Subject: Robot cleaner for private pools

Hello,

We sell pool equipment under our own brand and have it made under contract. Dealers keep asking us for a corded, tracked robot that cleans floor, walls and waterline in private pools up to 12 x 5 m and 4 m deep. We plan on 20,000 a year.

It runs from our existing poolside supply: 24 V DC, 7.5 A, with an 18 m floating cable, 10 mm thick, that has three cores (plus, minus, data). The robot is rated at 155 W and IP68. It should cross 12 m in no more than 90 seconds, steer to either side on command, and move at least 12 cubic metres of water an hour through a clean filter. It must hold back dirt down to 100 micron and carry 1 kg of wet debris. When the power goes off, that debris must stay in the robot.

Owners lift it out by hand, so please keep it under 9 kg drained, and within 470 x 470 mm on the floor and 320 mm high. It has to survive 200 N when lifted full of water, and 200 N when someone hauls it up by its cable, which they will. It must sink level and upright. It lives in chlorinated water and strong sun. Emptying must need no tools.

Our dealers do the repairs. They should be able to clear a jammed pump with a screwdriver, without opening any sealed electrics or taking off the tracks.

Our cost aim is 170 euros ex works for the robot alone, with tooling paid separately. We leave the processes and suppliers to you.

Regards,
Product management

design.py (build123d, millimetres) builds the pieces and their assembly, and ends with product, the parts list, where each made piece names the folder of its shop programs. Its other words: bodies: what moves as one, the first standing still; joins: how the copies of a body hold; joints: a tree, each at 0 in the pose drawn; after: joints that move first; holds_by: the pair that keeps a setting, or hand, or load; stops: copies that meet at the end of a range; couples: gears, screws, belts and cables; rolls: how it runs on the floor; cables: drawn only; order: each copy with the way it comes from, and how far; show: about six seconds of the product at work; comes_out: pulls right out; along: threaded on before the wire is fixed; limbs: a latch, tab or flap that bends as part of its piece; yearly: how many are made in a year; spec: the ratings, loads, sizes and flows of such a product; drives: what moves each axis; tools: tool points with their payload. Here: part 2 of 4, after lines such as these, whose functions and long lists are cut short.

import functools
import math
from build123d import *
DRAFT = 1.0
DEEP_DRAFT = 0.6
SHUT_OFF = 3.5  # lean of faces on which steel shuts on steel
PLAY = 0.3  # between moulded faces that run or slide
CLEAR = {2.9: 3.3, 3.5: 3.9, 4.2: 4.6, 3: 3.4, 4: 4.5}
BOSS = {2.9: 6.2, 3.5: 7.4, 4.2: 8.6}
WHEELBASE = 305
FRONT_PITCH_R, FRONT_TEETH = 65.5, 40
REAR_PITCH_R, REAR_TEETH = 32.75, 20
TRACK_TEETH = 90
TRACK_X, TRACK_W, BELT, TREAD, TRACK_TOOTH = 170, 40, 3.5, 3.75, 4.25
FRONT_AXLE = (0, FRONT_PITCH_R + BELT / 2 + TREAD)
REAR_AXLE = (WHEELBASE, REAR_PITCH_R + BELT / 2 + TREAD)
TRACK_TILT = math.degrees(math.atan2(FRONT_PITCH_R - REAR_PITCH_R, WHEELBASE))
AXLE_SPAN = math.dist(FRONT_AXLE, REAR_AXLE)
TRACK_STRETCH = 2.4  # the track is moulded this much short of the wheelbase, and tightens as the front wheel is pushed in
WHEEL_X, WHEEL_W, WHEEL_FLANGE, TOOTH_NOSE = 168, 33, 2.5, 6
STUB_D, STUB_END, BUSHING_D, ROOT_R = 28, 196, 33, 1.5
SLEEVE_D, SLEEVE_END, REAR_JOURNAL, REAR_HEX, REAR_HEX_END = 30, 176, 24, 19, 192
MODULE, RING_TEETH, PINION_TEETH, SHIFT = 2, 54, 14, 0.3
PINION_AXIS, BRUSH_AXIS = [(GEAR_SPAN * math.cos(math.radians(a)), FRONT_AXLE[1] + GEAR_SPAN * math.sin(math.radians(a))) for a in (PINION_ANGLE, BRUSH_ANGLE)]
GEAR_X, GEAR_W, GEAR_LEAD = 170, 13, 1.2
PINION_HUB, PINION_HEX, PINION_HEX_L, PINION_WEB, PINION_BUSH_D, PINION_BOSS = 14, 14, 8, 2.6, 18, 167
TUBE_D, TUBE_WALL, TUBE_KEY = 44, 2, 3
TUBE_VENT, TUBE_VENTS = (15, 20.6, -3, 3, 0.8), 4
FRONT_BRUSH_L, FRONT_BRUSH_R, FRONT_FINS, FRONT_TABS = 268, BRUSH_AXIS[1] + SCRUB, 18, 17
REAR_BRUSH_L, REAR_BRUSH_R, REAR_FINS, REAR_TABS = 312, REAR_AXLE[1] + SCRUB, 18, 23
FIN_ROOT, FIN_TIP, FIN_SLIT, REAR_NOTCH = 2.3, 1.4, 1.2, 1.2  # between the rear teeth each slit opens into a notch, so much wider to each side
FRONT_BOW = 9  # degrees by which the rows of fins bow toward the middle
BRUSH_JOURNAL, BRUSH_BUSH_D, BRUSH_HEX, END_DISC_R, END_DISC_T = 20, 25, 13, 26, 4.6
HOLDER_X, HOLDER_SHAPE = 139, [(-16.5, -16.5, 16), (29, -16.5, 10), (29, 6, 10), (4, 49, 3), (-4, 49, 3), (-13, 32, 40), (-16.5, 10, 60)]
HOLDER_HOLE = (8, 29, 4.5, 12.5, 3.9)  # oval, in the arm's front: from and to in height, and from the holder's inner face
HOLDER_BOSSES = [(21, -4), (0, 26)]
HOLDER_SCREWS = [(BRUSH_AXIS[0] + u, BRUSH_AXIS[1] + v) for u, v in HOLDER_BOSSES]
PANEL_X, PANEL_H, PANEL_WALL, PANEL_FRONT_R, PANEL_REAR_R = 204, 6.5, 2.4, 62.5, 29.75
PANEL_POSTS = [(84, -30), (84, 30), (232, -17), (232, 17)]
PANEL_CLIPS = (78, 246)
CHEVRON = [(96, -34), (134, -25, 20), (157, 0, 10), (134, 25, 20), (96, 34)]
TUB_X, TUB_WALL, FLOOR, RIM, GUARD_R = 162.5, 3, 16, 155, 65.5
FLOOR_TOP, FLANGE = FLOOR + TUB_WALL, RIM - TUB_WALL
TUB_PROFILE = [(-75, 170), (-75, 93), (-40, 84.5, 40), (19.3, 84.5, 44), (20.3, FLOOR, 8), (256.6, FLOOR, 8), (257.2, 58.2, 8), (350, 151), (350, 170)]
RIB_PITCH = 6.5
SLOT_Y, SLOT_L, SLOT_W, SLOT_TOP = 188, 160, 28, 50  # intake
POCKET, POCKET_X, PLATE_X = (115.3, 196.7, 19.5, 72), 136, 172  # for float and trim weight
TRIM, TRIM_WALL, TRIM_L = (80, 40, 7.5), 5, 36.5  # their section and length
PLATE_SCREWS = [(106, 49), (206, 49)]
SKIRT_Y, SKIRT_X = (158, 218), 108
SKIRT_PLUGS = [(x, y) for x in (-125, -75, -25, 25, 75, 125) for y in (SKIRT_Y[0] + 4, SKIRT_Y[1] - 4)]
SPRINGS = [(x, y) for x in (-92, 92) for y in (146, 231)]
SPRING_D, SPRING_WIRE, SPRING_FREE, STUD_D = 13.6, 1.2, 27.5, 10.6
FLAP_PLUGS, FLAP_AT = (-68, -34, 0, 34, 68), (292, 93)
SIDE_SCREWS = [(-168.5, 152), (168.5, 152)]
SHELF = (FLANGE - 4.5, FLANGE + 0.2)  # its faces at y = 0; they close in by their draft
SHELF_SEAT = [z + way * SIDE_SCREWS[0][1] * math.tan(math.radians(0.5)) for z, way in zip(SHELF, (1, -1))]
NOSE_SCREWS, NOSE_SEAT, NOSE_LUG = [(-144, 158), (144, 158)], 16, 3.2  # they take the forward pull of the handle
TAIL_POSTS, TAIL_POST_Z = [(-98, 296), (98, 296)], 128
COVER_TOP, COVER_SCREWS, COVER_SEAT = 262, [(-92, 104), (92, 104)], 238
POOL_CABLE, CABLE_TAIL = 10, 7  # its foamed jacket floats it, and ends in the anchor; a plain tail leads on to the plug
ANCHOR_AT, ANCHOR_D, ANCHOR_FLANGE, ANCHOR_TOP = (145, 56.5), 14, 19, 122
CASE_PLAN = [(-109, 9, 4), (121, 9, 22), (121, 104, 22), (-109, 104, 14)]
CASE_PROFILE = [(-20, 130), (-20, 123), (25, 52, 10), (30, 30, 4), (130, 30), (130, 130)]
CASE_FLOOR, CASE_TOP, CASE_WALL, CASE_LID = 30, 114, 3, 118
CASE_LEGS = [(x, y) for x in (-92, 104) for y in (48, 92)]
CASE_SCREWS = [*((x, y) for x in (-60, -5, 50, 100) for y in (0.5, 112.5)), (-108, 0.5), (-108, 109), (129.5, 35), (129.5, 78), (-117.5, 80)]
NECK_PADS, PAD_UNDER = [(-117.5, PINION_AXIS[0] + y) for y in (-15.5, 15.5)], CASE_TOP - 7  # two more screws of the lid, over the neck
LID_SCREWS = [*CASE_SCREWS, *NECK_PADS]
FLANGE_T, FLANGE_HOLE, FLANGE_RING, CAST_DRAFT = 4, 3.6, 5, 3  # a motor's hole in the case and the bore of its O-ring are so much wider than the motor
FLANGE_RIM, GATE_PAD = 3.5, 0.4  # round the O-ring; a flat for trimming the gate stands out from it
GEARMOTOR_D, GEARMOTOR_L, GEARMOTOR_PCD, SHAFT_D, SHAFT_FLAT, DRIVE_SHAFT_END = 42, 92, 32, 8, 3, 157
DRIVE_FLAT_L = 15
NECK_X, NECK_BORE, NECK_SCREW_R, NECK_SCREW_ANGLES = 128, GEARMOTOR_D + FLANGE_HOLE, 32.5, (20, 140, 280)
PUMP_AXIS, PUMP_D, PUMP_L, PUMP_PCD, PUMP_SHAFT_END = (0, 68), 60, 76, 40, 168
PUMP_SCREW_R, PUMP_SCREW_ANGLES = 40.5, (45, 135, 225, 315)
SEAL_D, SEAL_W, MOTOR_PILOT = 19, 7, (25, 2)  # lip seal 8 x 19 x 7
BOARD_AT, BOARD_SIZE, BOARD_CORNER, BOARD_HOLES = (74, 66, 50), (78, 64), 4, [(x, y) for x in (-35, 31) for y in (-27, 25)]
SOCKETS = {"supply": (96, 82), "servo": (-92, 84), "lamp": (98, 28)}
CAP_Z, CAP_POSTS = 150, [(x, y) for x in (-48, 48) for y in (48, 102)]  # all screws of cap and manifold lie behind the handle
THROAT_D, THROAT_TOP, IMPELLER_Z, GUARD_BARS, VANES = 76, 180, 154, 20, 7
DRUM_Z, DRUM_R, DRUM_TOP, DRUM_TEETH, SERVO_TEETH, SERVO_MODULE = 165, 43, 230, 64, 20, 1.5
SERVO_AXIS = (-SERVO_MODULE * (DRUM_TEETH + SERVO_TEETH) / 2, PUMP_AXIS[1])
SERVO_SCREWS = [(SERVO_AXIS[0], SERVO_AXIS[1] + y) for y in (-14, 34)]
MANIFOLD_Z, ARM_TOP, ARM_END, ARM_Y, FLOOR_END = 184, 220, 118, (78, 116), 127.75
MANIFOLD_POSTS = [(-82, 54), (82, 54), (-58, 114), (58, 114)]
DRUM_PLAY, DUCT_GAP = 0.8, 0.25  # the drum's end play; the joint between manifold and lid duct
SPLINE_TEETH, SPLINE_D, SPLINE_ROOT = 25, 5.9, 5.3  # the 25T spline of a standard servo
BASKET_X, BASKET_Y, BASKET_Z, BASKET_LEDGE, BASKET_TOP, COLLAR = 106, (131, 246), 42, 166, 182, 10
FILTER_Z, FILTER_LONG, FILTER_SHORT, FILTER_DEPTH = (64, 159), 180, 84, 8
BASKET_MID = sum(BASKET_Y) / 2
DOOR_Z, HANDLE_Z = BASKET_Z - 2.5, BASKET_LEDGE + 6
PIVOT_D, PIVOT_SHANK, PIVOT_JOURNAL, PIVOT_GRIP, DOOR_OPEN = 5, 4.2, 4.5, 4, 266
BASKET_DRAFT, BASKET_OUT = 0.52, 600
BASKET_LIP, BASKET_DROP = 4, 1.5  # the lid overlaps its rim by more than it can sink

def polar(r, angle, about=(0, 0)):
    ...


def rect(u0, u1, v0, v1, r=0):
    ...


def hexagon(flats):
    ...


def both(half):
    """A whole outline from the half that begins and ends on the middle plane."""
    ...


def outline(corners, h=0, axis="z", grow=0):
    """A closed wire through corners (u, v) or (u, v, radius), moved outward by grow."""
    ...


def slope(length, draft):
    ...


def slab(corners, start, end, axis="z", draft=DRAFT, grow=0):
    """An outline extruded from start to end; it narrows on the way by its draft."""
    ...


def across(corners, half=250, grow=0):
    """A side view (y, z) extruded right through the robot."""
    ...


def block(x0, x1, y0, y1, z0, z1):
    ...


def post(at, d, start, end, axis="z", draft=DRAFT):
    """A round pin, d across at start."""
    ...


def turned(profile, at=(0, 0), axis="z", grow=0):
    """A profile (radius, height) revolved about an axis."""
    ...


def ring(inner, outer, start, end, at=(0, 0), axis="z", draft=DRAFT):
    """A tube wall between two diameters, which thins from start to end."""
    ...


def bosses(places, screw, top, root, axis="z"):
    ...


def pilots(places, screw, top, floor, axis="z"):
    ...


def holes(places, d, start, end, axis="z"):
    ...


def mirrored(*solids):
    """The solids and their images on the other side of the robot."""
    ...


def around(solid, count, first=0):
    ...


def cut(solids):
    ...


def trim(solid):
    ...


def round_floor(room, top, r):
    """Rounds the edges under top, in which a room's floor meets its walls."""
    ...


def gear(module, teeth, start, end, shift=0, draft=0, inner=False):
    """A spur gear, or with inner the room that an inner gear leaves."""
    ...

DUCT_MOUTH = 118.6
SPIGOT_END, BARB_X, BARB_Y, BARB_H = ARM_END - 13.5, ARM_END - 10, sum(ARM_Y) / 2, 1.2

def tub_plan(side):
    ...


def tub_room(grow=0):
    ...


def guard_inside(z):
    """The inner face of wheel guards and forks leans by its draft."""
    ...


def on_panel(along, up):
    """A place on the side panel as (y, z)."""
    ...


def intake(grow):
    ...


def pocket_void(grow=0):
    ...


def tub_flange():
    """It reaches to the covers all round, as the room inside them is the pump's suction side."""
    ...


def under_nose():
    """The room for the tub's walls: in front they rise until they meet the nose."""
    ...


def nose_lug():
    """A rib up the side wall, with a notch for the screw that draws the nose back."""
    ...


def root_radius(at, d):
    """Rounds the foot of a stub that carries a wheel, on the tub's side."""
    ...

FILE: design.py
def make_tub():
    y, z = REAR_AXLE
    front_ribs = [slab(rect(x - 1.3, x + 1.3, -70, 0), RIM, 80, draft=0.55) for x in (RIB_PITCH * k for k in range(-23, 24))]
    side_ribs = [slab(rect(120, 170, y - 1.4, y + 1.4), RIM if y > 162 else SHELF[0] + 0.8, 76, draft=0.55) for y in (133 + RIB_PITCH * k for k in range(26))]
    with BuildPart() as plates:
        add([post(FRONT_AXLE, 2 * GUARD_R, 150, TUB_X, "x", 0), slab([(250, FLOOR), (y + 21, FLOOR, 20), (y + 21, z + 21, 20), (268, 74), (250, 74)], 150, TUB_X, "x", 0)])
        trim(slab([(guard_inside(0), 0), (170, 0), (170, 140), (guard_inside(140), 140)], -80, 340, "y", 0))
    with BuildPart() as side:  # what stands out on each side, inside the track
        add([ring(STUB_D - 5.6, STUB_D, TUB_X, STUB_END, FRONT_AXLE, "x", 0.55), *bosses([FRONT_AXLE], 4.2, STUB_END, TUB_X, "x")])
        add(ring(2 * GUARD_R - 5, 2 * GUARD_R, TUB_X, WHEEL_X - 0.7, FRONT_AXLE, "x").cut(block(150, 180, 40, 90, 0, 150)))  # lip of the guard
        add(post(REAR_AXLE, SLEEVE_D + 6.4, TUB_X, SLEEVE_END, "x", DEEP_DRAFT))
        add([root_radius(FRONT_AXLE, STUB_D), root_radius(REAR_AXLE, SLEEVE_D + 6.4)])
        add([ring(7.6, 12.4, TUB_X, 182, on_panel(*at), "x", DEEP_DRAFT) for at in PANEL_POSTS])
        add(bosses(PLATE_SCREWS, 3.5, PLATE_X + 1, TUB_X, "x"))
        add(slab(rect(72, 250, FLOOR, POCKET[2]), TUB_X, 196, "x", DEEP_DRAFT))  # guides the track; past its ends a blade reaches the panel's clips
        cut(slab(rect(SIDE_SCREWS[1][1] - 5, SIDE_SCREWS[1][1] + 5, 10, 25), TUB_X + 1.5, 200, "x", -DRAFT))
        cut(slab(rect(-2, 2, FRONT_AXLE[1] - 20, FRONT_AXLE[1] + 20), STUB_END - 7, STUB_END + 1, "x", -DRAFT).cut(post(FRONT_AXLE, 16, 150, 200, "x", 0)))  # keyways
    with BuildPart() as room:
        add(tub_room())
        cut(mirrored(slab(rect(POCKET_X - 3.6, 170, POCKET[0] - 3.4, POCKET[1] + 3.4, 6), FLOOR, POCKET[3] + 3, draft=DEEP_DRAFT)))
        cut(slab(intake(2.6), FLOOR, SLOT_TOP))
        cut([ring(9.6, 13.6, FLOOR, FLOOR_TOP + 3, at) for at in CASE_LEGS])
        cut(bosses(TAIL_POSTS, 4.2, TAIL_POST_Z, 90))
        guides = [rect(BASKET_X + 3.2, 134, 149, 151.6), rect(BASKET_X + 3.2, 134, 221, 223.6), rect(59, 61.6, 118, BASKET_Y[0] - 2), rect(59, 61.6, BASKET_Y[1] + 3.2, 258)]
        cut(mirrored(*(slab(guide, FLOOR, 62, draft=DEEP_DRAFT) for guide in guides)))  # they lead the basket in
        cut(mirrored(*(slab(rect(BASKET_X - 3.5, BASKET_X + 5, y - 1.2, y + 1.2), FLOOR, DOOR_Z - BASKET_DROP, draft=DEEP_DRAFT) for y in (150.3, 222.3))))  # its stops
        stay = [(-5.5, -30), (3, -30), (3, -8), (-3.1, -8, 1.5), (-3.1, NOSE_SEAT + 1), (-5.5, NOSE_SEAT + 1)]
        cut(mirrored(slab([(NOSE_SCREWS[1][0] + x, *rest) for x, *rest in stay], RIM - 5, FLOOR, draft=-0.5)))  # stays of the nose's lugs
    with BuildPart() as tub:
        add([*front_ribs, *mirrored(*side_ribs)])
        trim(slab(tub_plan(TUB_X + 0.8), RIM + 5, FLOOR - 5, draft=DEEP_DRAFT, grow=1.6))
        add(slab(tub_plan(TUB_X + 2), RIM + 5, FLOOR - 5, draft=DEEP_DRAFT).intersect(block(-TUB_X, TUB_X, -80, 350, 0, 200)))
        trim(across(TUB_PROFILE))
        trim(under_nose())
        add([*tub_flange(), *mirrored(*plates.solids(), *side.solids())])
        add([post(PINION_AXIS, PINION_BUSH_D + 6, -TUB_X, -PINION_BOSS, "x"), *mirrored(block(TUB_X, 173, SIDE_SCREWS[1][1] - 5, SIDE_SCREWS[1][1] + 5, SHELF_SEAT[1] + 0.03, FLANGE))])
        cut(room.part)
        add(mirrored(nose_lug()))
        cut([slab(intake(0), FLOOR - 1, SLOT_TOP + 1), *mirrored(pocket_void())])
        cut([slab(rect(x - 6.5, x + 6.5, y0, y0 + 9.5, 1), 55, 100, draft=0) for x in (17 * k for k in range(-4, 5)) for y0 in (263, 275)])  # drain grille
        cut([*holes(SKIRT_PLUGS, 4, 10, 25), *holes(SPRINGS, STUD_D, 10, 25), *holes(CASE_LEGS, CLEAR[4.2], 10, 25), *holes([(x, FLAP_AT[0]) for x in FLAP_PLUGS], 4.4, 85, 105), *holes(SIDE_SCREWS, CLEAR[3.5], FLANGE - 3, RIM + 1)])
        cut(pilots(TAIL_POSTS, 4.2, TAIL_POST_Z, 102))
        clips = [slab(rect(y - 1.9, y + 1.9, z - 7.6, z + 7.6), 150, 170, "x", 0).rotate(Axis((0, y, z), (1, 0, 0)), -TRACK_TILT) for y, z in (on_panel(s, 0) for s in PANEL_CLIPS)]
        fork = [post(REAR_AXLE, SLEEVE_D, 150, 180, "x", -0.55), slab(rect(y, y + 30, z - REAR_JOURNAL / 2 - 0.1, z + REAR_JOURNAL / 2 + 0.1), 150, 180, "x", -0.55)]
        cut(mirrored(*clips, *fork, *holes(HOLDER_SCREWS, CLEAR[3.5], 150, 170, "x"), *pilots([FRONT_AXLE], 4.2, STUB_END, TUB_X, "x"), *pilots(PLATE_SCREWS, 3.5, PLATE_X + 1, TUB_X - 0.6, "x")))
        cut([post(PINION_AXIS, PINION_BUSH_D, -PINION_BOSS, -150, "x", 0.55), post(BRUSH_AXIS, 17, -150, -170, "x", 0)])
    return tub.part


def make_side_plate():
    """Cover of a side pocket, about the middle of its screws."""
    half, high = (POCKET[1] - POCKET[0]) / 2, (POCKET[3] - POCKET[2]) / 2
    reach, screws = PLATE_X + 1 - TUB_X, [((y - sum(POCKET[:2]) / 2), 0) for y, _ in PLATE_SCREWS]
    with BuildPart() as plate:
        add(slab(rect(-half - 2, half + 2, -high + 3.6, high - 3.6, 4), 2.4, -reach + PLAY))
        cut(slab(rect(-half, half, -high + 5.6, high - 5.6, 2), 0, -reach, draft=-DRAFT))
        with BuildSketch():
            SlotCenterToCenter(2 * screws[1][0], 11)
        extrude(amount=2.4)
        cut(holes(screws, CLEAR[3.5], -1, 3))
    return plate.part


def trim_section():
    long, high, r = TRIM
    return rect(-long / 2, long / 2, -high / 2, high / 2, r)


def make_float():
    """Closed-cell block that lifts the gearmotor's side."""
    with BuildPart() as lump:
        add(slab(trim_section(), 0, -TRIM_L))
    return lump.part


def make_trim_weight():
    """A length of hollow section 80 x 40 x 5 that offsets the gearmotor, so that the robot sinks level."""
    with BuildPart() as weight:
        add(slab(trim_section(), 0, -TRIM_L, draft=0))
        cut(slab(trim_section(), 1, -TRIM_L - 1, draft=0, grow=-TRIM_WALL))
    return weight.part


def plug(at, start, through):
    """A rubber stem with a head that is pulled through a wall."""
    end = start + through
    return turned([(0, start - 0.5), (2, start - 0.5), (2, end), (2.7, end), (2.7, end + 0.8), (1.4, end + 3), (0, end + 3)], at)


def make_intake_skirt():
    """Slit lips round the intake, under the floor."""
    front, rear = SKIRT_Y
    (x, y0), (_, y1) = SPRINGS[2:]
    neck, head = STUD_D / 2, SPRING_D / 2 - SPRING_WIRE + 0.3
    stud = [(0, -0.5), (neck, -0.5), (neck, TUB_WALL), (head, TUB_WALL), (head, TUB_WALL + 4), (neck - 0.5, TUB_WALL + 6), (0, TUB_WALL + 6)]
    with BuildPart() as skirt:
        add([block(-140, 140, y - 1, y + 9, -2, 0) for y in (front, rear - 8)])
        add(mirrored(block(x, SKIRT_X + 1, front, rear, -2, 0), slab(rect(x - 8, x + 8, y0 - 8, y1 + 8, 7), -2, 0, draft=0)))
        add([slab(rect(x + 0.6, x + 27.4, y - 1, y + 1), -2, -10, draft=2) for y in SKIRT_Y for x in range(-140, 140, 28)])
        add(mirrored(slab(rect(SKIRT_X - 1, SKIRT_X + 1, front + 2.5, rear - 2.5), -2, -10, draft=2)))
        add([*(plug(at, 0, TUB_WALL) for at in SKIRT_PLUGS), *(turned(stud, at) for at in SPRINGS)])
    return skirt.part


def make_drain_flap():
    """Lies under the sloping drain grille and hangs on a row of plugs, about the middle one.."""
    sag = 2 * math.sqrt(2)
    with BuildPart() as flap:
        add(slab(rect(-85, 85, -31, 6, 4), -40, 10, draft=0))
        trim(across([(-40, -40), (10, 10), (10, 10 - sag), (-40, -40 - sag)]))
        add([turned([(0, -2), (2, -2), (2, 6.4), (2.9, 7.2), (1.4, 10), (0, 10)], (x, 0)).cut(across([(-9, -10), (9, 8), (9, -10)])) for x in FLAP_PLUGS])
    return flap.part


# Running gear. Round pieces have their axis along z, which points away from the robot's middle.


LOOP_BASE = WHEELBASE - TRACK_STRETCH
LOOP_FRONT, LOOP_REAR = (TRACK_STRETCH / 2, FRONT_AXLE[1]), (WHEELBASE - TRACK_STRETCH / 2, REAR_AXLE[1])
LOOP_TILT = math.degrees(math.atan2(FRONT_PITCH_R - REAR_PITCH_R, LOOP_BASE))


def track_place(s):
    """The place at s along the track's pitch line, from under the front axle rearward: x runs along it, y points out."""
    top = 90 - 2 * LOOP_TILT
    rear_arc = math.radians(top + 90) * REAR_PITCH_R
    if s < LOOP_BASE:
        at, out = (LOOP_FRONT[0] + s, LOOP_FRONT[1] - FRONT_PITCH_R), -90
    elif s < LOOP_BASE + rear_arc:
        out = math.degrees((s - LOOP_BASE) / REAR_PITCH_R) - 90
        at = polar(REAR_PITCH_R, out, LOOP_REAR)
    elif s < 2 * LOOP_BASE + rear_arc:
        at, out = polar(s - LOOP_BASE - rear_arc, top + 90, polar(REAR_PITCH_R, top, LOOP_REAR)), top
    else:
        out = top + math.degrees((s - 2 * LOOP_BASE - rear_arc) / FRONT_PITCH_R)
        at = polar(FRONT_PITCH_R, out, LOOP_FRONT)
    return Location((*at, 0), (0, 0, out - 90))


TRACK_PITCH = (2 * LOOP_BASE + math.radians(180 - 2 * LOOP_TILT) * REAR_PITCH_R + math.radians(180 + 2 * LOOP_TILT) * FRONT_PITCH_R) / TRACK_TEETH


def teardrop(front_r, rear_r, h, span=AXLE_SPAN):
    """The outline round two circles, on the origin and at span along x."""
    angle = math.degrees(math.acos((front_r - rear_r) / span))
    a, b, c = [Vector(*polar(front_r, t), h) for t in (angle, 180, -angle)]
    d, e, f = [Vector(*polar(rear_r, t, (span, 0)), h) for t in (-angle, 0, angle)]
    return Wire([Edge.make_three_point_arc(a, b, c), Edge.make_line(c, d), Edge.make_three_point_arc(d, e, f), Edge.make_line(f, a)])


def make_track():
    half, span = TRACK_W / 2, math.dist(LOOP_FRONT, LOOP_REAR)
    loop = lambda grow: Face(teardrop(FRONT_PITCH_R + grow, REAR_PITCH_R + grow, -half, span)).moved(Location((*LOOP_FRONT, 0), (0, 0, -LOOP_TILT)))
    tooth = slab([(-2.2, -1), (2.2, -1), (1.4, -BELT / 2 - TRACK_TOOTH), (-1.4, -BELT / 2 - TRACK_TOOTH)], -10.5, 10.5, draft=0)
    rib = Solid.make_loft([outline(rect(-5, 5, -half + 0.2, half - 0.2), 1, "y"), outline(rect(-1.8, 1.8, -half + 2.4, half - 2.4), BELT / 2 + TREAD, "y")], ruled=True)
    dimples = [post((0, 0.4), 1.8, side * (half + 0.1), side * (half - 1.2), draft=5) for side in (1, -1)]
    places = [track_place(k * TRACK_PITCH) for k in range(TRACK_TEETH)]
    with BuildPart() as track:
        extrude(loop(BELT / 2), amount=TRACK_W, dir=(0, 0, 1))
        extrude(loop(-BELT / 2), amount=TRACK_W, dir=(0, 0, 1), mode=Mode.SUBTRACT)
        add([*(tooth.moved(place) for place in places), *(rib.moved(place) for place in places[::2])])
        cut([dimple.moved(place) for place in places[::2] for dimple in dimples])
    return track.part


def wheel_rim(pitch_r, teeth):
    """Rim, teeth and outer flange that carry the track; a gap lies on +x. The teeth taper to a nose, which leads them into the track."""
    tip, root = pitch_r - BELT / 2 - 0.05, pitch_r - BELT / 2 - TRACK_TOOTH - 0.3
    width = 2 * math.pi * root / teeth - 5.6
    section = lambda top, half: [(root - 1.5, -half - 0.35), (top, 0.1 - half), (top, half - 0.1), (root - 1.5, half + 0.35)]
    half = width / 2 - slope(WHEEL_W - TOOTH_NOSE, 0.55)
    sections = [outline(section(tip + 0.3, width / 2), WHEEL_W), outline(section(tip, half), TOOTH_NOSE), outline(section(tip - 2.2, 0.7), 0)]
    with BuildPart() as rim:
        add(around(Solid.make_loft(sections, ruled=True), teeth, 180 / teeth))
        trim(post((0, 0), 2 * tip, WHEEL_W, 0, draft=0.55))
        add([post((0, 0), 2 * root, WHEEL_W, 0, draft=0.55), post((0, 0), 2 * tip, WHEEL_W, WHEEL_W + WHEEL_FLANGE, draft=0)])
    return rim.part, root


FRONT_WEB, REAR_WEB = (17.5, 20.5), (REAR_HEX_END - WHEEL_X, REAR_HEX_END - WHEEL_X + 3)


def make_front_wheel():
    rim, root = wheel_rim(FRONT_PITCH_R, FRONT_TEETH)
    (low, high), ring_r = FRONT_WEB, MODULE * RING_TEETH / 2
    hub = (TUB_X + 2.5 + PLAY - WHEEL_X, STUB_END - PLAY - WHEEL_X)
    with BuildPart() as wheel:
        add(rim)
        cut([gear(MODULE, RING_TEETH, -0.01, low, SHIFT, DEEP_DRAFT, inner=True), post((0, 0), 2 * root - 5.2, high, WHEEL_W + 3, draft=-DRAFT)])
        cut(turned([(0, -1), (ring_r + 2, -1), (ring_r + 2, 0), (ring_r - 2, 1.5 * GEAR_LEAD), (0, 1.5 * GEAR_LEAD)]))
        add(turned([(0, hub[0]), (BUSHING_D / 2 + 2.8, hub[0]), (BUSHING_D / 2 + 3.2, low), (BUSHING_D / 2 + 3.2, high), (BUSHING_D / 2 + 3, hub[1]), (0, hub[1])]))
        add(around(slab(rect(19, root - 2, -1, 1), high, high + 4), 4, 45))
        cut(around(slab([(25, -7, 6), (48, -22, 3), (52.5, 0, 50), (48, 22, 3), (25, 7, 6)], low - 1, high + 1, draft=0), 4))
        cut(turned([(0, hub[0] - 1), (BUSHING_D / 2 + 0.8, hub[0] - 0.1), (BUSHING_D / 2 + 0.3, hub[0] + 0.5), (BUSHING_D / 2, hub[1] + 0.1), (0, hub[1] + 1)]))
    return wheel.part


def make_wheel_bushing():
    """Keyed on the tub's stub."""
    long = STUB_END - TUB_X
    with BuildPart() as bushing:
        add(turned([(STUB_D / 2 + ROOT_R + 0.3, 0), (21, 0), (21, 2.5), (BUSHING_D / 2 + 0.1, 2.5), (BUSHING_D / 2 - 0.2, long - 0.5), (BUSHING_D / 2 - 0.7, long), (STUB_D / 2 - 0.22, long), (STUB_D / 2 + 0.1, ROOT_R)]))
        add(around(block(-1.85, 1.85, STUB_D / 2 - 2.6, STUB_D / 2 + 0.5, long - 6.6, long - 3), 2))
    return bushing.part


def make_wheel_disc():
    """Keeps the front wheel on."""
    with BuildPart() as disc:
        add(turned([(CLEAR[4.2] / 2, 0), (20, 0), (20, 1.7), (19.2, 2.5), (CLEAR[4.2] / 2, 2.5)]))
        add(around(block(-1.85, 1.85, STUB_D / 2 - 3, STUB_D / 2 - 0.6, -2.7, 0), 2))
    return disc.part


def make_rear_wheel():
    rim, root = wheel_rim(REAR_PITCH_R, REAR_TEETH)
    low, high = REAR_WEB
    mouth, hub, inner = SLEEVE_END + 2 + PLAY - WHEEL_X, REAR_HEX / 2 + 4.2, root - 2.5
    with BuildPart() as wheel:
        add(rim)
        cut(turned([(hub - slope(low - mouth, DRAFT), mouth), (hub, low, ROOT_R), (inner - 0.2, low, ROOT_R), (inner + 0.2, -0.1), (0, -0.1), (0, mouth)]))
        cut(turned([(0, high), (inner, high, ROOT_R), (inner + 0.2, WHEEL_W + 3), (0, WHEEL_W + 3)]))
        cut([slab(hexagon(REAR_HEX + 0.5), mouth - 0.1, low, draft=0.55), *holes([(0, 0)], CLEAR[4.2], low - 1, high + 1), *holes([polar(6.9, 60 * k) for k in range(6)], 3.6, low - 1, high + 1)])
    return wheel.part


def make_rear_sleeve():
    """Bearing of the rear roller."""
    long = SLEEVE_END - TUB_X + 2.4
    with BuildPart() as sleeve:
        add(turned([(REAR_JOURNAL / 2 - 0.07, 2), (18, 2), (18, 0), (SLEEVE_D / 2 + 0.27, 0), (SLEEVE_D / 2 + 0.12, -long + 0.6), (SLEEVE_D / 2 - 0.4, -long), (REAR_JOURNAL / 2 + 0.6, -long), (REAR_JOURNAL / 2 + 0.1, -long + 0.6)]))
        add([slab(rect(9.5, 13.5, y - 1, y + 1), 0, -long, draft=DEEP_DRAFT) for y in (-11.3, 11.3)])
    return sleeve.part


def tube_bore(h, grow=0):
    """The brush tube's bore, with its two keys."""
    r = TUBE_D / 2 - TUBE_WALL + grow
    half = TUBE_KEY / 2 - grow
    edge, tip = math.sqrt(r * r - half * half), r - 1.5
    edges = []
    for way in (1, -1):
        a, b, c, d, e = [Vector(way * x, way * y, h) for x, y in ((edge, -half), (tip, -half), (tip, half), (edge, half), (-edge, half))]
        edges += [Edge.make_line(a, b), Edge.make_line(b, c), Edge.make_line(c, d), Edge.make_three_point_arc(d, (0, way * r, h), e)]
    return Wire(edges)


def brush_tube(length):
    with BuildPart() as tube:
        Cylinder(TUBE_D / 2, length)
        extrude(Face(tube_bore(-length / 2)), amount=length, dir=(0, 0, 1), mode=Mode.SUBTRACT)
    return tube.part


def make_front_tube():
    return brush_tube(FRONT_BRUSH_L)


def make_rear_tube():
    return brush_tube(REAR_BRUSH_L)


def brush_sleeve(length, reach, fins, tabs, bow=0, notch=0):
    """A soft sleeve with rows of slit fins, stretched onto its tube."""
    hub, half = TUBE_D / 2 + 2, (length / tabs - FIN_SLIT) / 2
    tip = [(reach - 6, half - 0.15), (reach - 5, half - 0.1 - notch), (reach, half - 0.2 - notch)] if notch else [(reach, half - 0.2)]
    with BuildPart() as tab:
        add(slab([(hub - 1, -FIN_ROOT / 2), (reach, -FIN_TIP / 2), (reach, FIN_TIP / 2), (hub - 1, FIN_ROOT / 2)], -half, half, draft=0))
        trim(slab([(hub - 1, half), *tip, *((r, -z) for r, z in tip[::-1]), (hub - 1, -half)], -2, 2, "y", 0))
    shares = [(2 * k + 1) / tabs - 1 for k in range(tabs)]
    with BuildPart() as sleeve:
        add(ring(TUBE_D - 1, 2 * hub, -length / 2, length / 2, draft=0))
        add([fin for share in shares for fin in around(tab.part.translate((0, 0, share * length / 2)), fins, 90 + 180 / fins + bow * share**2)])
    return sleeve.part


def make_front_brush():
    return brush_sleeve(FRONT_BRUSH_L, FRONT_BRUSH_R, FRONT_FINS, FRONT_TABS, bow=FRONT_BOW)


def make_rear_brush():
    return brush_sleeve(REAR_BRUSH_L, REAR_BRUSH_R, REAR_FINS, REAR_TABS, notch=REAR_NOTCH)


def tube_plug():
    """The keyed end of an adapter, which slips into a brush tube, and its flange on z = 0; the bearings keep it in."""
    with BuildPart() as end:
        add(Solid.make_loft([tube_bore(0, -0.26), tube_bore(-16, -0.43)], ruled=True))
        add(post((0, 0), TUBE_D + 5, 0, 2.5, draft=0))
        cut(post((0, 0), TUBE_D - 11.7, 0, -17, draft=-DRAFT))
    return end.part


FRONT_JOURNAL_END = guard_inside(BRUSH_AXIS[1]) - 1.5 - FRONT_BRUSH_L / 2


def tube_vents():
    """Slots through flange and plug, between the keys: a brush tube floods and drains through them.."""
    return around(slab(rect(*TUBE_VENT), 2.5, -17, draft=-DRAFT), TUBE_VENTS, 180 / TUBE_VENTS)


def make_front_adapter():
    """End disc of the front brush. Its journal has a hexagon socket for the gear."""
    with BuildPart() as adapter:
        add(tube_plug())
        add(turned([(TUBE_D / 2, 0), (END_DISC_R, 0), (END_DISC_R, END_DISC_T - 1.6), (END_DISC_R - 1.6, END_DISC_T), (TUBE_D / 2 + 0.8, END_DISC_T), (TUBE_D / 2, 2.5)]))
        add([turned([(0, 2), (BRUSH_JOURNAL / 2, 2), (BRUSH_JOURNAL / 2 - 0.22, FRONT_JOURNAL_END - 0.5), (BRUSH_JOURNAL / 2 - 0.7, FRONT_JOURNAL_END), (0, FRONT_JOURNAL_END)]), *bosses([(0, 0)], 3.5, -10, 0)])
        cut([slab(hexagon(BRUSH_HEX + 0.7), FRONT_JOURNAL_END + 0.1, 2.5, draft=0.55), *pilots([(0, 0)], 3.5, 2.5, -11)])
        cut(ring(6.6, 11.8, 2.6, 1.9))  # clears the gear's gate mark
        cut(tube_vents())
    return adapter.part


def make_rear_adapter():
    """Journal of the rear roller, with the hexagon for its wheel."""
    at = lambda x: x - REAR_BRUSH_L / 2
    thrust, shoulder, end = at(TUB_X - 2.4 - PLAY), at(SLEEVE_END + 2), at(REAR_HEX_END)
    with BuildPart() as adapter:
        add(tube_plug())
        add([post((0, 0), REAR_JOURNAL, 2, shoulder, draft=0.55), ring(REAR_JOURNAL + 3, REAR_JOURNAL + 7, 2, thrust), slab(hexagon(REAR_HEX + 0.1), shoulder, end, draft=0.55)])
        cut([post((0, 0), REAR_JOURNAL - 5, -0.1, shoulder - 3, draft=DEEP_DRAFT), *(post(polar(6.4, 60 * k), 4, end + 1, shoulder - 4, draft=DEEP_DRAFT) for k in range(6)), *pilots([(0, 0)], 4.2, end, shoulder - 4)])
        cut(tube_vents())
    return adapter.part


def holder_seat(at):
    """How far from a holder's inner face a boss at this place meets the guard."""
    return guard_inside(BRUSH_AXIS[1] + at[1] + BOSS[3.5] / 2) - HOLDER_X


def holder_hole():
    """Through it the water flushes grit from behind the bush."""
    return slab(rect(*HOLDER_HOLE), -30, -9, "x")


def make_left_holder():
    """Closed toward the brush; its arm rises to the tub's front as a step on the wheel guard."""
    deep = holder_seat(HOLDER_BOSSES[1])
    with BuildPart() as holder:
        add(slab(HOLDER_SHAPE, deep - 0.3, 0))
        chamfer(holder.faces().sort_by(Axis.Z)[0].edges(), 1)
        cut([slab(HOLDER_SHAPE, deep, 2.6, grow=-2.4), holder_hole()])
        add([post((0, 0), BRUSH_BUSH_D + 5.2, 2, deep - 0.3, draft=DEEP_DRAFT), *(boss for at in HOLDER_BOSSES for boss in bosses([at], 3.5, holder_seat(at), 2))])
        cut([post((0, 0), BRUSH_BUSH_D, -0.1, deep, draft=DEEP_DRAFT), *(hole for at in HOLDER_BOSSES for hole in pilots([at], 3.5, holder_seat(at), 2.2))])
    return holder.part


def make_right_holder():
    with BuildPart() as holder:
        add(make_left_holder().mirror(Plane.XZ))
    return holder.part


def make_brush_bush():
    inner, outer, lean = BRUSH_JOURNAL / 2 + 0.15, BRUSH_BUSH_D / 2 + 0.035, slope(14, DEEP_DRAFT)
    with BuildPart() as bush:
        add(turned([(inner + 0.5, -2.2), (15, -2.2), (15, 0), (outer, 0), (outer - lean, 14), (outer - 0.6, 14.5), (inner - lean - 0.03, 14.5), (inner, -1.6)]))
    return bush.part


def pinion_teeth():
    """The teeth that pinion and brush gear share, from z = 0; their outer ends are bevelled to lead the wheel on."""
    tip = MODULE * (PINION_TEETH / 2 + SHIFT + 1)
    with BuildPart() as teeth:
        add(gear(MODULE, PINION_TEETH, 0, GEAR_W, SHIFT, 0.5))
        cut(turned([(tip + 1, GEAR_W - GEAR_LEAD - 0.4), (tip + 1, GEAR_W + 1), (tip - 3 * GEAR_LEAD - 3, GEAR_W + 1)]))
    return teeth.part


def d_shaft(start, end, grow=0, draft=0):
    """An 8 mm shaft's end with its flat on +x, or with grow and draft its socket, which narrows toward the end."""
    grow += slope(end - start, draft)
    return post((0, 0), SHAFT_D + 2 * grow, start, end, draft=draft).cut(slab(rect(SHAFT_FLAT + grow, 9, -9, 9), start, end, draft=-draft))


HUB_SPIGOT, HUB_END = 6.6, PINION_HEX_L + PINION_WEB


def make_pinion():
    """It sits on the hexagon of its steel hub, under the screw's head.."""
    with BuildPart() as pinion:
        add(pinion_teeth())
        cut([slab(hexagon(PINION_HEX + 0.1), -0.01, PINION_HEX_L, draft=0.5), post((0, 0), 18.4, GEAR_W + 0.1, HUB_END - 0.1), *holes([(0, 0)], HUB_SPIGOT + 0.2, 0, GEAR_W)])
        cut(turned([(0, -0.1), (PINION_HEX / 2 + 0.7, -0.1), (PINION_HEX / 2 - 0.2, 0.8), (0, 0.8)]))
    return pinion.part


def make_pinion_hub():
    """Takes the torque from the shaft's flat, steel on steel, and runs in a bush close to the teeth. The screw clamps it, not the pinion.."""
    seat = DRIVE_SHAFT_END - GEAR_X
    mouth = seat - DRIVE_FLAT_L + 0.5
    with BuildPart() as hub:
        add([post((0, 0), PINION_HUB, 0, mouth, draft=0.5), slab(hexagon(PINION_HEX), 0, PINION_HEX_L, draft=0.5), post((0, 0), HUB_SPIGOT, PINION_HEX_L, HUB_END)])
        chamfer(hub.faces().sort_by(Axis.Z)[0].edges(), 0.6)
        cut([d_shaft(mouth - 0.1, seat, 0.02, 0.5), turned([(0, mouth - 0.1), (4.7, mouth - 0.1), (3, mouth + 1.6), (0, mouth + 1.6)]), post((0, 0), CLEAR[4], HUB_END + 0.1, seat - 1, draft=0.5)])
    return hub.part

def make_pinion_bush():
    """Carries the tooth force into the tub's wall, so that the gearmotor and its seal don't.."""
    inner, outer, long = PINION_HUB / 2 + 0.08, PINION_BUSH_D / 2 + 0.035, 10
    lean, face = slope(long, 0.55), GEAR_X - PINION_BOSS - 0.6
    with BuildPart() as bush:
        add(turned([(inner + 0.5, face), (11, face), (11, 0), (outer, 0), (outer - lean, 0.5 - long), (outer - 0.6, -long), (inner - lean, -long), (inner, face - 0.6)]))
    return bush.part


BRUSH_GEAR_SEAT = FRONT_BRUSH_L / 2 + 2.5 - GEAR_X


def make_brush_gear():
    shoulder = FRONT_BRUSH_L / 2 + FRONT_JOURNAL_END + PLAY - GEAR_X
    with BuildPart() as wheel:
        add([pinion_teeth(), post((0, 0), 15.5, 0, shoulder, draft=0.55), slab(hexagon(BRUSH_HEX + 0.3), shoulder, BRUSH_GEAR_SEAT, draft=0.55).intersect(post((0, 0), 14.8, shoulder, -40, draft=0.55))[0]])
        cut([post((0, 0), 18.4, GEAR_W + 0.1, 2.8), post((0, 0), 8.6, 3, BRUSH_GEAR_SEAT + 3, draft=DEEP_DRAFT), *holes([(0, 0)], CLEAR[3.5], BRUSH_GEAR_SEAT - 1, BRUSH_GEAR_SEAT + 4)])
    return wheel.part


def panel_dome(wall, foot=0):
    steps = [(0, foot), (0.1, 2.4), (2.2, 4.4), (6, 5.7), (16, PANEL_H)] if not wall else [(wall, foot), (wall + 0.6, 1.9), (wall + 3.4, 3.3), (16, PANEL_H - wall)]
    return Solid.make_loft([teardrop(PANEL_FRONT_R - inset, PANEL_REAR_R - inset, h) for inset, h in steps], ruled=True)


CLIP_CATCH = TUB_X - 3.9 - PANEL_X


def make_side_panel():
    """About the front axle, x toward the rear one; the same piece serves both sides."""
    inside = PANEL_H - PANEL_WALL + 0.5
    with BuildPart() as panel:
        add(panel_dome(0))
        cut(panel_dome(PANEL_WALL, -0.1))
        cut(slab(CHEVRON, PANEL_H - 1.3, PANEL_H + 3, draft=-35).rotate(Axis((CHEVRON[2][0], 0, PANEL_H - 1.3), (0, 1, 0)), 2.6))
        for x, y in PANEL_POSTS:
            add([ring(3.2, 7.6, inside, 172 - PANEL_X, (x, y), draft=0.5), *(r.translate((x, y, 0)) for r in around(slab(rect(3, 6, -0.8, 0.8), inside, 182 - PANEL_X, draft=0.5), 2, 90))])
        add([slab([(70, way * 29.4), (246, way * 14), (246, way * 15.6), (70, way * 31)], inside, 0.5) for way in (1, -1)])
        for x, way in zip(PANEL_CLIPS, (-1, 1)):
            arm = [(-1, inside), (2.55, inside), (2.55, 0), (1.75, 0), (1.75, CLIP_CATCH), (2.55, CLIP_CATCH), (2.55, CLIP_CATCH - 0.8), (0.9, CLIP_CATCH - 5), (-0.3, CLIP_CATCH - 5)]
            add(slab([(x + way * u, z) for u, z in arm], -7.5, 7.5, "y", 0).intersect(slab(rect(0, 300, -7.3, 7.3), inside, CLIP_CATCH - 6, draft=DEEP_DRAFT)))
    return panel.part




def case_body(grow):
    """The case's room (0) or, with its wall, its outside."""
    with BuildPart() as body:
        add(slab(CASE_PLAN, CASE_TOP + (grow < 1), CASE_FLOOR - 1, draft=DEEP_DRAFT, grow=grow))
        trim(across(CASE_PROFILE, grow=grow - CASE_WALL))
    return body.part


def case_band(inner, outer, start, end):
    return slab(CASE_PLAN, start, end, draft=0, grow=outer).cut(slab(CASE_PLAN, start - 1, end + 1, draft=0, grow=inner))


NECK_SCREWS = [polar(NECK_SCREW_R, a, PINION_AXIS) for a in NECK_SCREW_ANGLES]
BOARD_POSTS = [(BOARD_AT[0] + x, BOARD_AT[1] + y) for x, y in BOARD_HOLES]
GROOVE, GROOVE_DEPTH, CASE_FLANGE, CASE_UNDER = (1.4, 5), 2, 12.5, CASE_TOP - 4.2


def anchor_ear():
    """A slit collar on two gussets. The pool cable is laid in through the slit, and its anchor is drawn up into the collar."""
    (x, y), wall_x = ANCHOR_AT, CASE_PLAN[1][0] + 1
    with BuildPart() as ear:
        add([slab([(wall_x + 8, y - 12.8), (x + 11, y - 12.8, 4), (x + 11, y + 12.8, 4), (wall_x + 8, y + 12.8)], CASE_UNDER, CASE_TOP, draft=0), post(ANCHOR_AT, ANCHOR_D + 7, CASE_TOP, ANCHOR_TOP)])
        for side, end in ((y - 11.3, x + 6), (y + 11.3, x - 5)):
            gusset = slab([(wall_x, CASE_UNDER), (end, CASE_UNDER), (end, CASE_UNDER - 3), (wall_x, CASE_UNDER - 26)], side - 2, side + 2, "y", 0)
            add(gusset.intersect(slab(rect(wall_x - 1, end, side - 1.5, side + 1.5), CASE_UNDER, CASE_UNDER - 27, draft=DEEP_DRAFT)))
        cut([post(ANCHOR_AT, ANCHOR_D + 0.2, ANCHOR_TOP, CASE_UNDER - 1, draft=0.5), slab(rect(x - POOL_CABLE / 2 - 0.3, x + POOL_CABLE / 2 + 0.3, y, y + 20), ANCHOR_TOP, CASE_UNDER - 1, draft=0.5)])
    return ear.part


def make_motor_case():
    wall_x, under = CASE_PLAN[0][0] - 1.5, CASE_UNDER
    with BuildPart() as case:
        add([case_body(CASE_WALL), slab(CASE_PLAN, under, CASE_TOP, draft=0, grow=CASE_FLANGE), anchor_ear()])
        add([*bosses(CASE_SCREWS, 3.5, CASE_TOP - 13, under + 1), *bosses(CASE_LEGS, 4.2, FLOOR_TOP, CASE_FLOOR + 1)])
        add([post(PINION_AXIS, NECK_BORE + 8, -NECK_X, wall_x, "x", -0.5), *bosses(NECK_SCREWS, 3.5, -NECK_X, wall_x, "x")])
        add([slab([polar(r, a + t, PINION_AXIS) for r, t in ((25, -2.4), (30, -2), (30, 2), (25, 2.4))], wall_x, -NECK_X, "x", 0.5) for a in NECK_SCREW_ANGLES])
        add([slab(rect(y - 3.8, y + 3.8, PAD_UNDER, under + 1), wall_x, x - 3.8, "x", 0.5) for x, y in NECK_PADS])
        with BuildPart(mode=Mode.SUBTRACT) as room:
            add(case_body(0))
            round_floor(room.part, CASE_TOP, ROOT_R)
            cut(bosses(BOARD_POSTS, 2.9, BOARD_AT[2], CASE_FLOOR))
        cut([case_band(*GROOVE, CASE_TOP - GROOVE_DEPTH, CASE_TOP + 1), post(PINION_AXIS, NECK_BORE, -NECK_X - 0.1, wall_x + 4, "x", 0.5)])
        cut([*pilots(CASE_SCREWS, 3.5, CASE_TOP, CASE_TOP - 10.5), *pilots(NECK_PADS, 3.5, CASE_TOP, PAD_UNDER - 1)])
        cut([*pilots(CASE_LEGS, 4.2, FLOOR_TOP, CASE_FLOOR + 0.5), *pilots(NECK_SCREWS, 3.5, -NECK_X, wall_x - 1.5, "x"), *pilots(BOARD_POSTS, 2.9, BOARD_AT[2], CASE_FLOOR + 3)])
    return case.part


def make_case_gasket():
    """The lid squeezes it by 23 %; it fills four fifths of its groove."""
    with BuildPart() as gasket:
        add(case_band(GROOVE[0] + 0.7, GROOVE[1] - 0.7, 0, GROOVE_DEPTH + 0.6))
    return gasket.part


PUMP_SCREWS = [polar(PUMP_PCD / 2, a) for a in (0, 180)]
PUMP_FLANGE_SCREWS = [polar(PUMP_SCREW_R, a, PUMP_AXIS) for a in PUMP_SCREW_ANGLES]


def make_case_lid():
    with BuildPart() as lid:
        add([slab(CASE_PLAN, CASE_TOP, CASE_LID, draft=DRAFT, grow=CASE_FLANGE), *bosses(CAP_POSTS, 3.5, CAP_Z, CASE_LID - 1), *bosses(PUMP_FLANGE_SCREWS, 3.5, CASE_LID - 12.5, CASE_TOP + 1)])
        add(case_band(-2.2, -0.3, CASE_TOP - 2.5, CASE_TOP + 1))
        add([slab(rect(x - 1.2, x + 1.2, 8, 103), CASE_LID - 1, CASE_LID + 5) for x in (-48, 48, 66)])
        add([post(polar(THROAT_D / 2 + 2.5, 360 * k / GUARD_BARS, PUMP_AXIS), 3.2, CASE_LID - 1, CAP_Z - 0.5, draft=DEEP_DRAFT) for k in range(GUARD_BARS)])  # guard of the pump's inlet
        cut([post(PUMP_AXIS, PUMP_D + FLANGE_HOLE, CASE_LID, CASE_TOP - 1), *holes(LID_SCREWS, CLEAR[3.5], 100, 130), *holes(SOCKETS.values(), 12.2, 100, 130)])
        cut([*pilots(CAP_POSTS, 3.5, CAP_Z, CASE_LID), *pilots(PUMP_FLANGE_SCREWS, 3.5, CASE_LID, CASE_LID - 10)])
    return lid.part


GEARMOTOR_SCREWS = [polar(GEARMOTOR_PCD / 2, 65 + 90 * k) for k in range(4)]


def motor_flange(motor_d, motor_screws, motor_hole, screw_r, screw_angles):
    """A wetted metal plate that carries a motor and its lip seal, leads the motor's heat to the water, and gives the bonded seals a hard seat.

    It shuts a hole of the case on an O-ring. The seal's rubber case covers its uncoated bore. The motor's face lies on z = 0, with heat-sink paste.
    """
    r, seal, pilot, top = motor_d / 2, SEAL_D / 2, MOTOR_PILOT[0] / 2 + 0.05, FLANGE_T + SEAL_W
    spigot, groove = (motor_d + FLANGE_HOLE) / 2 - 0.15, (motor_d + FLANGE_RING) / 2
    lean = lambda length: slope(length, CAST_DRAFT)
    with BuildPart() as flange:
        add([post((0, 0), 2 * (groove + FLANGE_RIM), 0, FLANGE_T, draft=CAST_DRAFT), slab(rect(-4.5, 4.5, -groove - FLANGE_RIM - GATE_PAD, -groove), 0, FLANGE_T, draft=CAST_DRAFT)])
        add([slab([(r, -4.4), (screw_r + 4.4, -4.4, 4.3), (screw_r + 4.4, 4.4, 4.3), (r, 4.4)], 0, FLANGE_T, draft=CAST_DRAFT).rotate(Axis.Z, a) for a in screw_angles])
        add([post((0, 0), SEAL_D + 5, FLANGE_T, top + 0.6, draft=CAST_DRAFT), ring(motor_d + 0.4, 2 * spigot, 0, -2.5, draft=CAST_DRAFT)])
        cut(turned([(0, -1), (pilot + lean(3), -1), (pilot, MOTOR_PILOT[1] + 0.1), (5, MOTOR_PILOT[1] + 0.1), (5, FLANGE_T), (seal, FLANGE_T), (seal, top), (seal + 0.6, top + 1), (0, top + 1)]))
        cut(ring(2 * groove - 0.1, 2 * groove + 4.3, 0, 1.15, draft=CAST_DRAFT))
        cut([post(at, d, FLANGE_T, 0, draft=-CAST_DRAFT) for places, d in ((motor_screws, motor_hole), ([polar(screw_r, a) for a in screw_angles], CLEAR[3.5])) for at in places])
    return flange.part


def make_drive_flange():
    return motor_flange(GEARMOTOR_D, GEARMOTOR_SCREWS, 3.3, NECK_SCREW_R, [-a for a in NECK_SCREW_ANGLES])


def make_pump_flange():
    return motor_flange(PUMP_D, PUMP_SCREWS, 4.3, PUMP_SCREW_R, PUMP_SCREW_ANGLES)


def make_control_board():
    with BuildPart() as board:
        with BuildSketch():
            RectangleRounded(*BOARD_SIZE, BOARD_CORNER)
            with Locations(*BOARD_HOLES):
                Circle(1.6, mode=Mode.SUBTRACT)
        extrude(amount=1.6)
    return board.part



BLADES, BLADE_Z, BLADE_T = 3, 8.5, 2.4
BLADE_SECTIONS = [(8, 9, 5.8), (22, 18, 6.4), (39, 26, 6)]  # distance from the axis, half the chord across, half the rise


def make_impeller():
    seat = PUMP_SHAFT_END - IMPELLER_Z
    sections = [outline([(-c, BLADE_Z - h - 0.5), (0, BLADE_Z - BLADE_T / 2), (c, BLADE_Z + h - 0.5), (c, BLADE_Z + h + 0.7), (0, BLADE_Z + BLADE_T / 2 + 0.4), (-c, BLADE_Z - h + 0.7)], r, "x") for r, c, h in BLADE_SECTIONS]
    with BuildPart() as impeller:
        add(around(Solid.make_loft(sections), BLADES))
        trim(post((0, 0), THROAT_D - 2, -5, 25, draft=0))
        add(turned([(0, 0), (12.6, 0), (12.4, seat + 3, 3), (0, seat + 3)]))
        cut(turned([(6.2, -1), (10.3, -1), (10, seat, 1), (6.5, seat, 1)]))
        cut([d_shaft(-1, seat, 0.01, 0.55), *holes([(0, 0)], CLEAR[4], seat - 1, seat + 4)])
    return impeller.part


STOP_R, STOP_SWING, DOME_GAP = DRUM_R + 1, 92, 1.3


def make_servo_cap():
    """The pump's throat, on a plate that carries the servo and the manifold; the diverter turns on the throat."""
    r, top = THROAT_D / 2, CAP_Z + 3
    x, y = SERVO_AXIS
    with BuildPart() as cap:
        add(slab([(-88, 48, 5), (-24, 21, 30), (24, 21, 30), (88, 48, 5), (88, 59, 5), (64, 76, 12), (64, 120, 6), (-80, 120, 6), (-80, 68, 10), (-88, 59, 5)], CAP_Z, top, draft=0))
        add(post(PUMP_AXIS, 2 * r + 5.7, top - 1, THROAT_TOP, draft=DEEP_DRAFT))
        add([s.translate((*PUMP_AXIS, 0)) for s in around(slab(rect(r + 1, DRUM_R, -1.2, 1.2), top - 1, DRUM_Z - 0.1), 4, 30)])
        add([slab([polar(reach, 90 + way * (STOP_SWING + 4 + t), PUMP_AXIS) for reach, t in ((r + 1, 0), (STOP_R + 3.5, 0), (STOP_R + 3.5, 3.5), (r + 1, 3.5))], top - 1, DRUM_Z - 0.6) for way in (1, -1)])
        add([*bosses(MANIFOLD_POSTS, 3.5, MANIFOLD_Z - 3, top - 1), *bosses(SERVO_SCREWS, 2.9, CAP_Z - 6, CAP_Z + 1)])
        cut(turned([(0, CAP_Z - 1), (r + 2.2, CAP_Z - 1), (r + 2.2, CAP_Z), (r + 0.3, CAP_Z + 1, 2), (r, THROAT_TOP + 1), (0, THROAT_TOP + 1)], PUMP_AXIS))
        vanes = around(slab(rect(r / 7, r + 1, -0.8, 0.8), THROAT_TOP, THROAT_TOP - 5), VANES)  # they straighten the jet and guard the impeller
        add([s.translate((*PUMP_AXIS, 0)) for s in (*vanes, *(ring(d - 1.6, d + 1.6, THROAT_TOP, THROAT_TOP - 5) for d in (THROAT_D / 7, THROAT_D * 3 / 7, THROAT_D * 5 / 7)))])
        cut([block(x - 10.3, x + 10.3, y - 10.3, y + 30.3, 140, 160), *holes(CAP_POSTS, CLEAR[3.5], 140, 160), *pilots(MANIFOLD_POSTS, 3.5, MANIFOLD_Z - 3, top), *pilots(SERVO_SCREWS, 2.9, top, CAP_Z - 7)])
    return cap.part


def dome(grow, foot):
    """The diverter's outside, larger by grow, about the origin."""
    lean = slope(214 - foot, DEEP_DRAFT)
    r = DRUM_R - slope(214 - DRUM_Z, DEEP_DRAFT) + grow
    return turned([(0, foot), (r + lean, foot), (r, 213 + grow * 0.4, 6 + grow), (24 + grow * 0.4, DRUM_TOP + grow, 6 + grow), (0, DRUM_TOP + grow)])


def make_diverter():
    """A drum with one window, which looks rearward; the servo turns it to the left or right port."""
    with BuildPart() as drum:
        add([dome(0.3, DRUM_Z), gear(SERVO_MODULE, DRUM_TEETH, DRUM_Z, DRUM_Z + 7), post((0, 0), 4, DRUM_TOP, DRUM_TOP + 5), post((0, 0), 9, DRUM_TOP, DRUM_TOP + DOME_GAP - DRUM_PLAY + 0.1, draft=0)])
        cut([dome(-2, DRUM_Z - 1), ring(2 * DRUM_R + 0.8, 2 * DRUM_R + 3.2, DRUM_Z + 8, DRUM_Z + 3, draft=0)])
        add(slab([polar(r, 90 + t) for r, t in ((STOP_R, -4), (STOP_R + 2.4, -4), (STOP_R + 2.4, 4), (STOP_R, 4))], DRUM_Z + 1, DRUM_Z - 4))
        cut(slab([polar(19, 52), polar(70, 52), polar(70, 128), polar(19, 128)], MANIFOLD_Z, DRUM_TOP + 2, draft=-DRAFT))
    return drum.part


def spline(start, end, grow=0):
    pitch, radii = 360 / SPLINE_TEETH, (SPLINE_D / 2 + grow, SPLINE_ROOT / 2 + grow)
    return slab([polar(radii[k % 2], k * pitch / 2) for k in range(2 * SPLINE_TEETH)], start, end, draft=0)


def make_servo_gear():
    with BuildPart() as wheel:
        add([gear(SERVO_MODULE, SERVO_TEETH, 0, 7), post((0, 0), 11, 0, -1.5, draft=0)])
        cut([ring(11, 21, 7.1, 2.5), post((0, 0), 11.2, 7.1, 5, draft=0), spline(-2, 3, 0.02), *holes([(0, 0)], CLEAR[3], 2, 8)])
    return wheel.part


ARM_PLAN = both([(0, 42), (36, 42, 20), (ARM_END - 14, ARM_Y[0] - 0.5, 10), (140, ARM_Y[0] - 0.5), (140, ARM_Y[1] + 0.5), (ARM_END - 14, ARM_Y[1] + 0.5, 10), (36, 94, 20), (0, 94)])
MOUTH_PLAN = both([(0, 80), (28, 80), (28, 97, 10), (47.8, 116), (47.8, 135), (0, 135)])
MANIFOLD_ENDS = [(0, 170), (132.2 - DUCT_GAP, 170), (DUCT_MOUTH + 1.4, 209.6, 216), (DUCT_MOUTH - 1.8, 270), (0, 270)]


def manifold_room(grow):
    with BuildPart() as room:
        add(slab(MOUTH_PLAN, MANIFOLD_Z - 1, 270, draft=DEEP_DRAFT, grow=grow))
        trim(across([(60, 170), (150, 170), (150, 266), (60, 218)], grow=grow))
        add([dome(DOME_GAP + grow, MANIFOLD_Z - 1).translate((*PUMP_AXIS, 0)), slab(ARM_PLAN, MANIFOLD_Z - 1, ARM_TOP + grow, draft=DEEP_DRAFT, grow=grow)])
    return room.part


def manifold_ends():
    """All that lies between its three mouths; they lean, as the mould shuts on them."""
    top = ARM_END - slope(300 - MANIFOLD_Z, SHUT_OFF)
    return across(MANIFOLD_ENDS).intersect(slab([(-ARM_END, MANIFOLD_Z), (ARM_END, MANIFOLD_Z), (top, 300), (-top, 300)], 0, 200, "y", 0))[0]


def manifold_ears(start, end):
    return [slab([(x - 5.5, y + way * 5.5, 5), (x + 5.5, y + way * 5.5, 5), (x + 5.5, y - way * 26), (x - 5.5, y - way * 26)], start, end, draft=0) for (x, y), way in zip(MANIFOLD_POSTS, (-1, -1, 1, 1))]


def make_manifold():
    gussets = [slab(rect(x + side - 0.8, x + side + 0.8, y + way * 3, y - way * 26), MANIFOLD_Z + 2, MANIFOLD_Z + 13) for (x, y), way in zip(MANIFOLD_POSTS, (-1, -1, 1, 1)) for side in (-4.6, 4.6)]
    with BuildPart() as hood:
        add([manifold_room(2.4), *manifold_ears(MANIFOLD_Z, MANIFOLD_Z + 3), *gussets, *bosses(COVER_SCREWS, 3.5, COVER_SEAT, ARM_TOP + 1)])
        trim(manifold_ends())
        cut(manifold_room(0))
        cut([*holes(MANIFOLD_POSTS, CLEAR[3.5], MANIFOLD_Z - 1, MANIFOLD_Z + 4), *holes([PUMP_AXIS], 4.4, 225, 240), *pilots(COVER_SCREWS, 3.5, COVER_SEAT, ARM_TOP + 2.4)])
        cut(mirrored(block(BARB_X - 3.9, BARB_X + 0.2, BARB_Y - 4.5, BARB_Y + 4.5, ARM_TOP - 1, ARM_TOP + 4)))
    return hood.part


def make_manifold_floor():
    low = MANIFOLD_Z - 3
    with BuildPart() as floor:
        add([slab(ARM_PLAN, low, MANIFOLD_Z, draft=0, grow=2.4), slab(MOUTH_PLAN, low, MANIFOLD_Z, draft=0, grow=2.4), post(PUMP_AXIS, 2 * DRUM_R + 7.4, low, MANIFOLD_Z, draft=0), *manifold_ears(low, MANIFOLD_Z)])
        trim(block(-ARM_END, ARM_END, 0, FLOOR_END, 170, 190))
        add([ring(BOSS[3.5] + 0.4, 11, low, low - 2, at, draft=0) for at in MANIFOLD_POSTS])
        cut([*holes([PUMP_AXIS], 2 * (DRUM_R + 0.1 + PLAY), 170, 190), *holes(MANIFOLD_POSTS, CLEAR[3.5], 170, 190)])
    return floor.part




def basket_plan(inset=0, r=2):
    return rect(-BASKET_X + inset, BASKET_X - inset, BASKET_Y[0] + inset, BASKET_Y[1] - inset, r)


DOOR_AXIS, DOOR_EAR, DOOR_CATCH = (BASKET_Y[0] - 6, BASKET_Z + 3.5), 4.5, 56  # the hinge stands off, so that the door's front lip swings clear
DOOR_RIM, DOOR_LIP = BASKET_Z + 4.5, 1.6  # the top of the rim, and its thickness between the hinges
DOOR_RIB_Y, DOOR_RIB_TOP = BASKET_Y[0] + 5, BASKET_Z + 12  # stiffens the door's front edge, inside the basket
CATCH_BEND, CATCH_LIP = DOOR_CATCH + 4.5, (8, 8.5)  # where the catch bends away from the basket, and how far out and up
VALVE_PLUGS = [(x, SLOT_Y + y) for x in (-63, -21, 21, 63) for y in (-24, 24)]


HANDLE_BOSS = COLLAR - 3.2  # its face, from the basket's outside


def basket_room(grow=0):
    front, rear = [y + way * (HANDLE_BOSS + PIVOT_GRIP - grow) for y, way in zip(BASKET_Y, (1, -1))]
    barbs = block(-3.2 - grow, 3.2 + grow, front, rear, BASKET_LEDGE - 4, HANDLE_Z + 3 + grow)
    return [slab(basket_plan(2 - grow), BASKET_Z - 8, BASKET_LEDGE - 2.5 + grow, draft=BASKET_DRAFT), slab(basket_plan(COLLAR + 2.2 - grow), BASKET_LEDGE - 3, BASKET_TOP + 1, draft=BASKET_DRAFT), barbs]


def make_basket():
    front, rear = BASKET_Y
    y, z = DOOR_AXIS
    bore = PIVOT_SHANK + 0.15
    with BuildPart() as frame:
        add([slab(basket_plan(), BASKET_Z, BASKET_LEDGE, draft=0), slab(basket_plan(COLLAR, 4), BASKET_LEDGE, BASKET_TOP, draft=0)])
        add(slab([(-5, BASKET_LEDGE - 1), (5, BASKET_LEDGE - 1), (5, HANDLE_Z + 5, 4.9), (-5, HANDLE_Z + 5, 4.9)], front + HANDLE_BOSS, rear - HANDLE_BOSS, "y", 0))
        add(slab([(rear - 1, DOOR_CATCH - 4), (rear + 0.1, DOOR_CATCH - 4), (rear + 1.4, DOOR_CATCH - 0.6), (rear + 1.4, DOOR_CATCH), (rear - 1, DOOR_CATCH)], -5, 5, "x", 0))
        cut(basket_room())
        nose = [(y - DOOR_EAR, z - DOOR_EAR - 0.6, 4.4), (y - DOOR_EAR, z + DOOR_EAR + 0.3, 4.4)]
        lug = [(front + 1.9, BASKET_Z), (front, BASKET_Z), *nose, (front + 1.9, z + DOOR_EAR + 0.5)]
        add(mirrored(slab(lug, BASKET_X - PIVOT_GRIP, BASKET_X, "x", 0)))
        cut([block(-FILTER_LONG / 2, FILTER_LONG / 2, 0, 300, *FILTER_Z), block(-150, 150, BASKET_MID - FILTER_SHORT / 2, BASKET_MID + FILTER_SHORT / 2, *FILTER_Z)])
        cut([*mirrored(*holes([DOOR_AXIS], bore, BASKET_X - 5, 120, "x")), *holes([(0, HANDLE_Z)], bore, 100, 280, "y")])
    return frame.part


def catch_line(out):
    """A line (y, z) up the door's catch, so far behind the basket."""
    y = BASKET_Y[1] + out
    return [(y, DOOR_RIM - 1), (y, CATCH_BEND - 0.4 * out), (y + CATCH_LIP[0] - 0.3 * out, CATCH_BEND + CATCH_LIP[1] - 0.7 * out)]
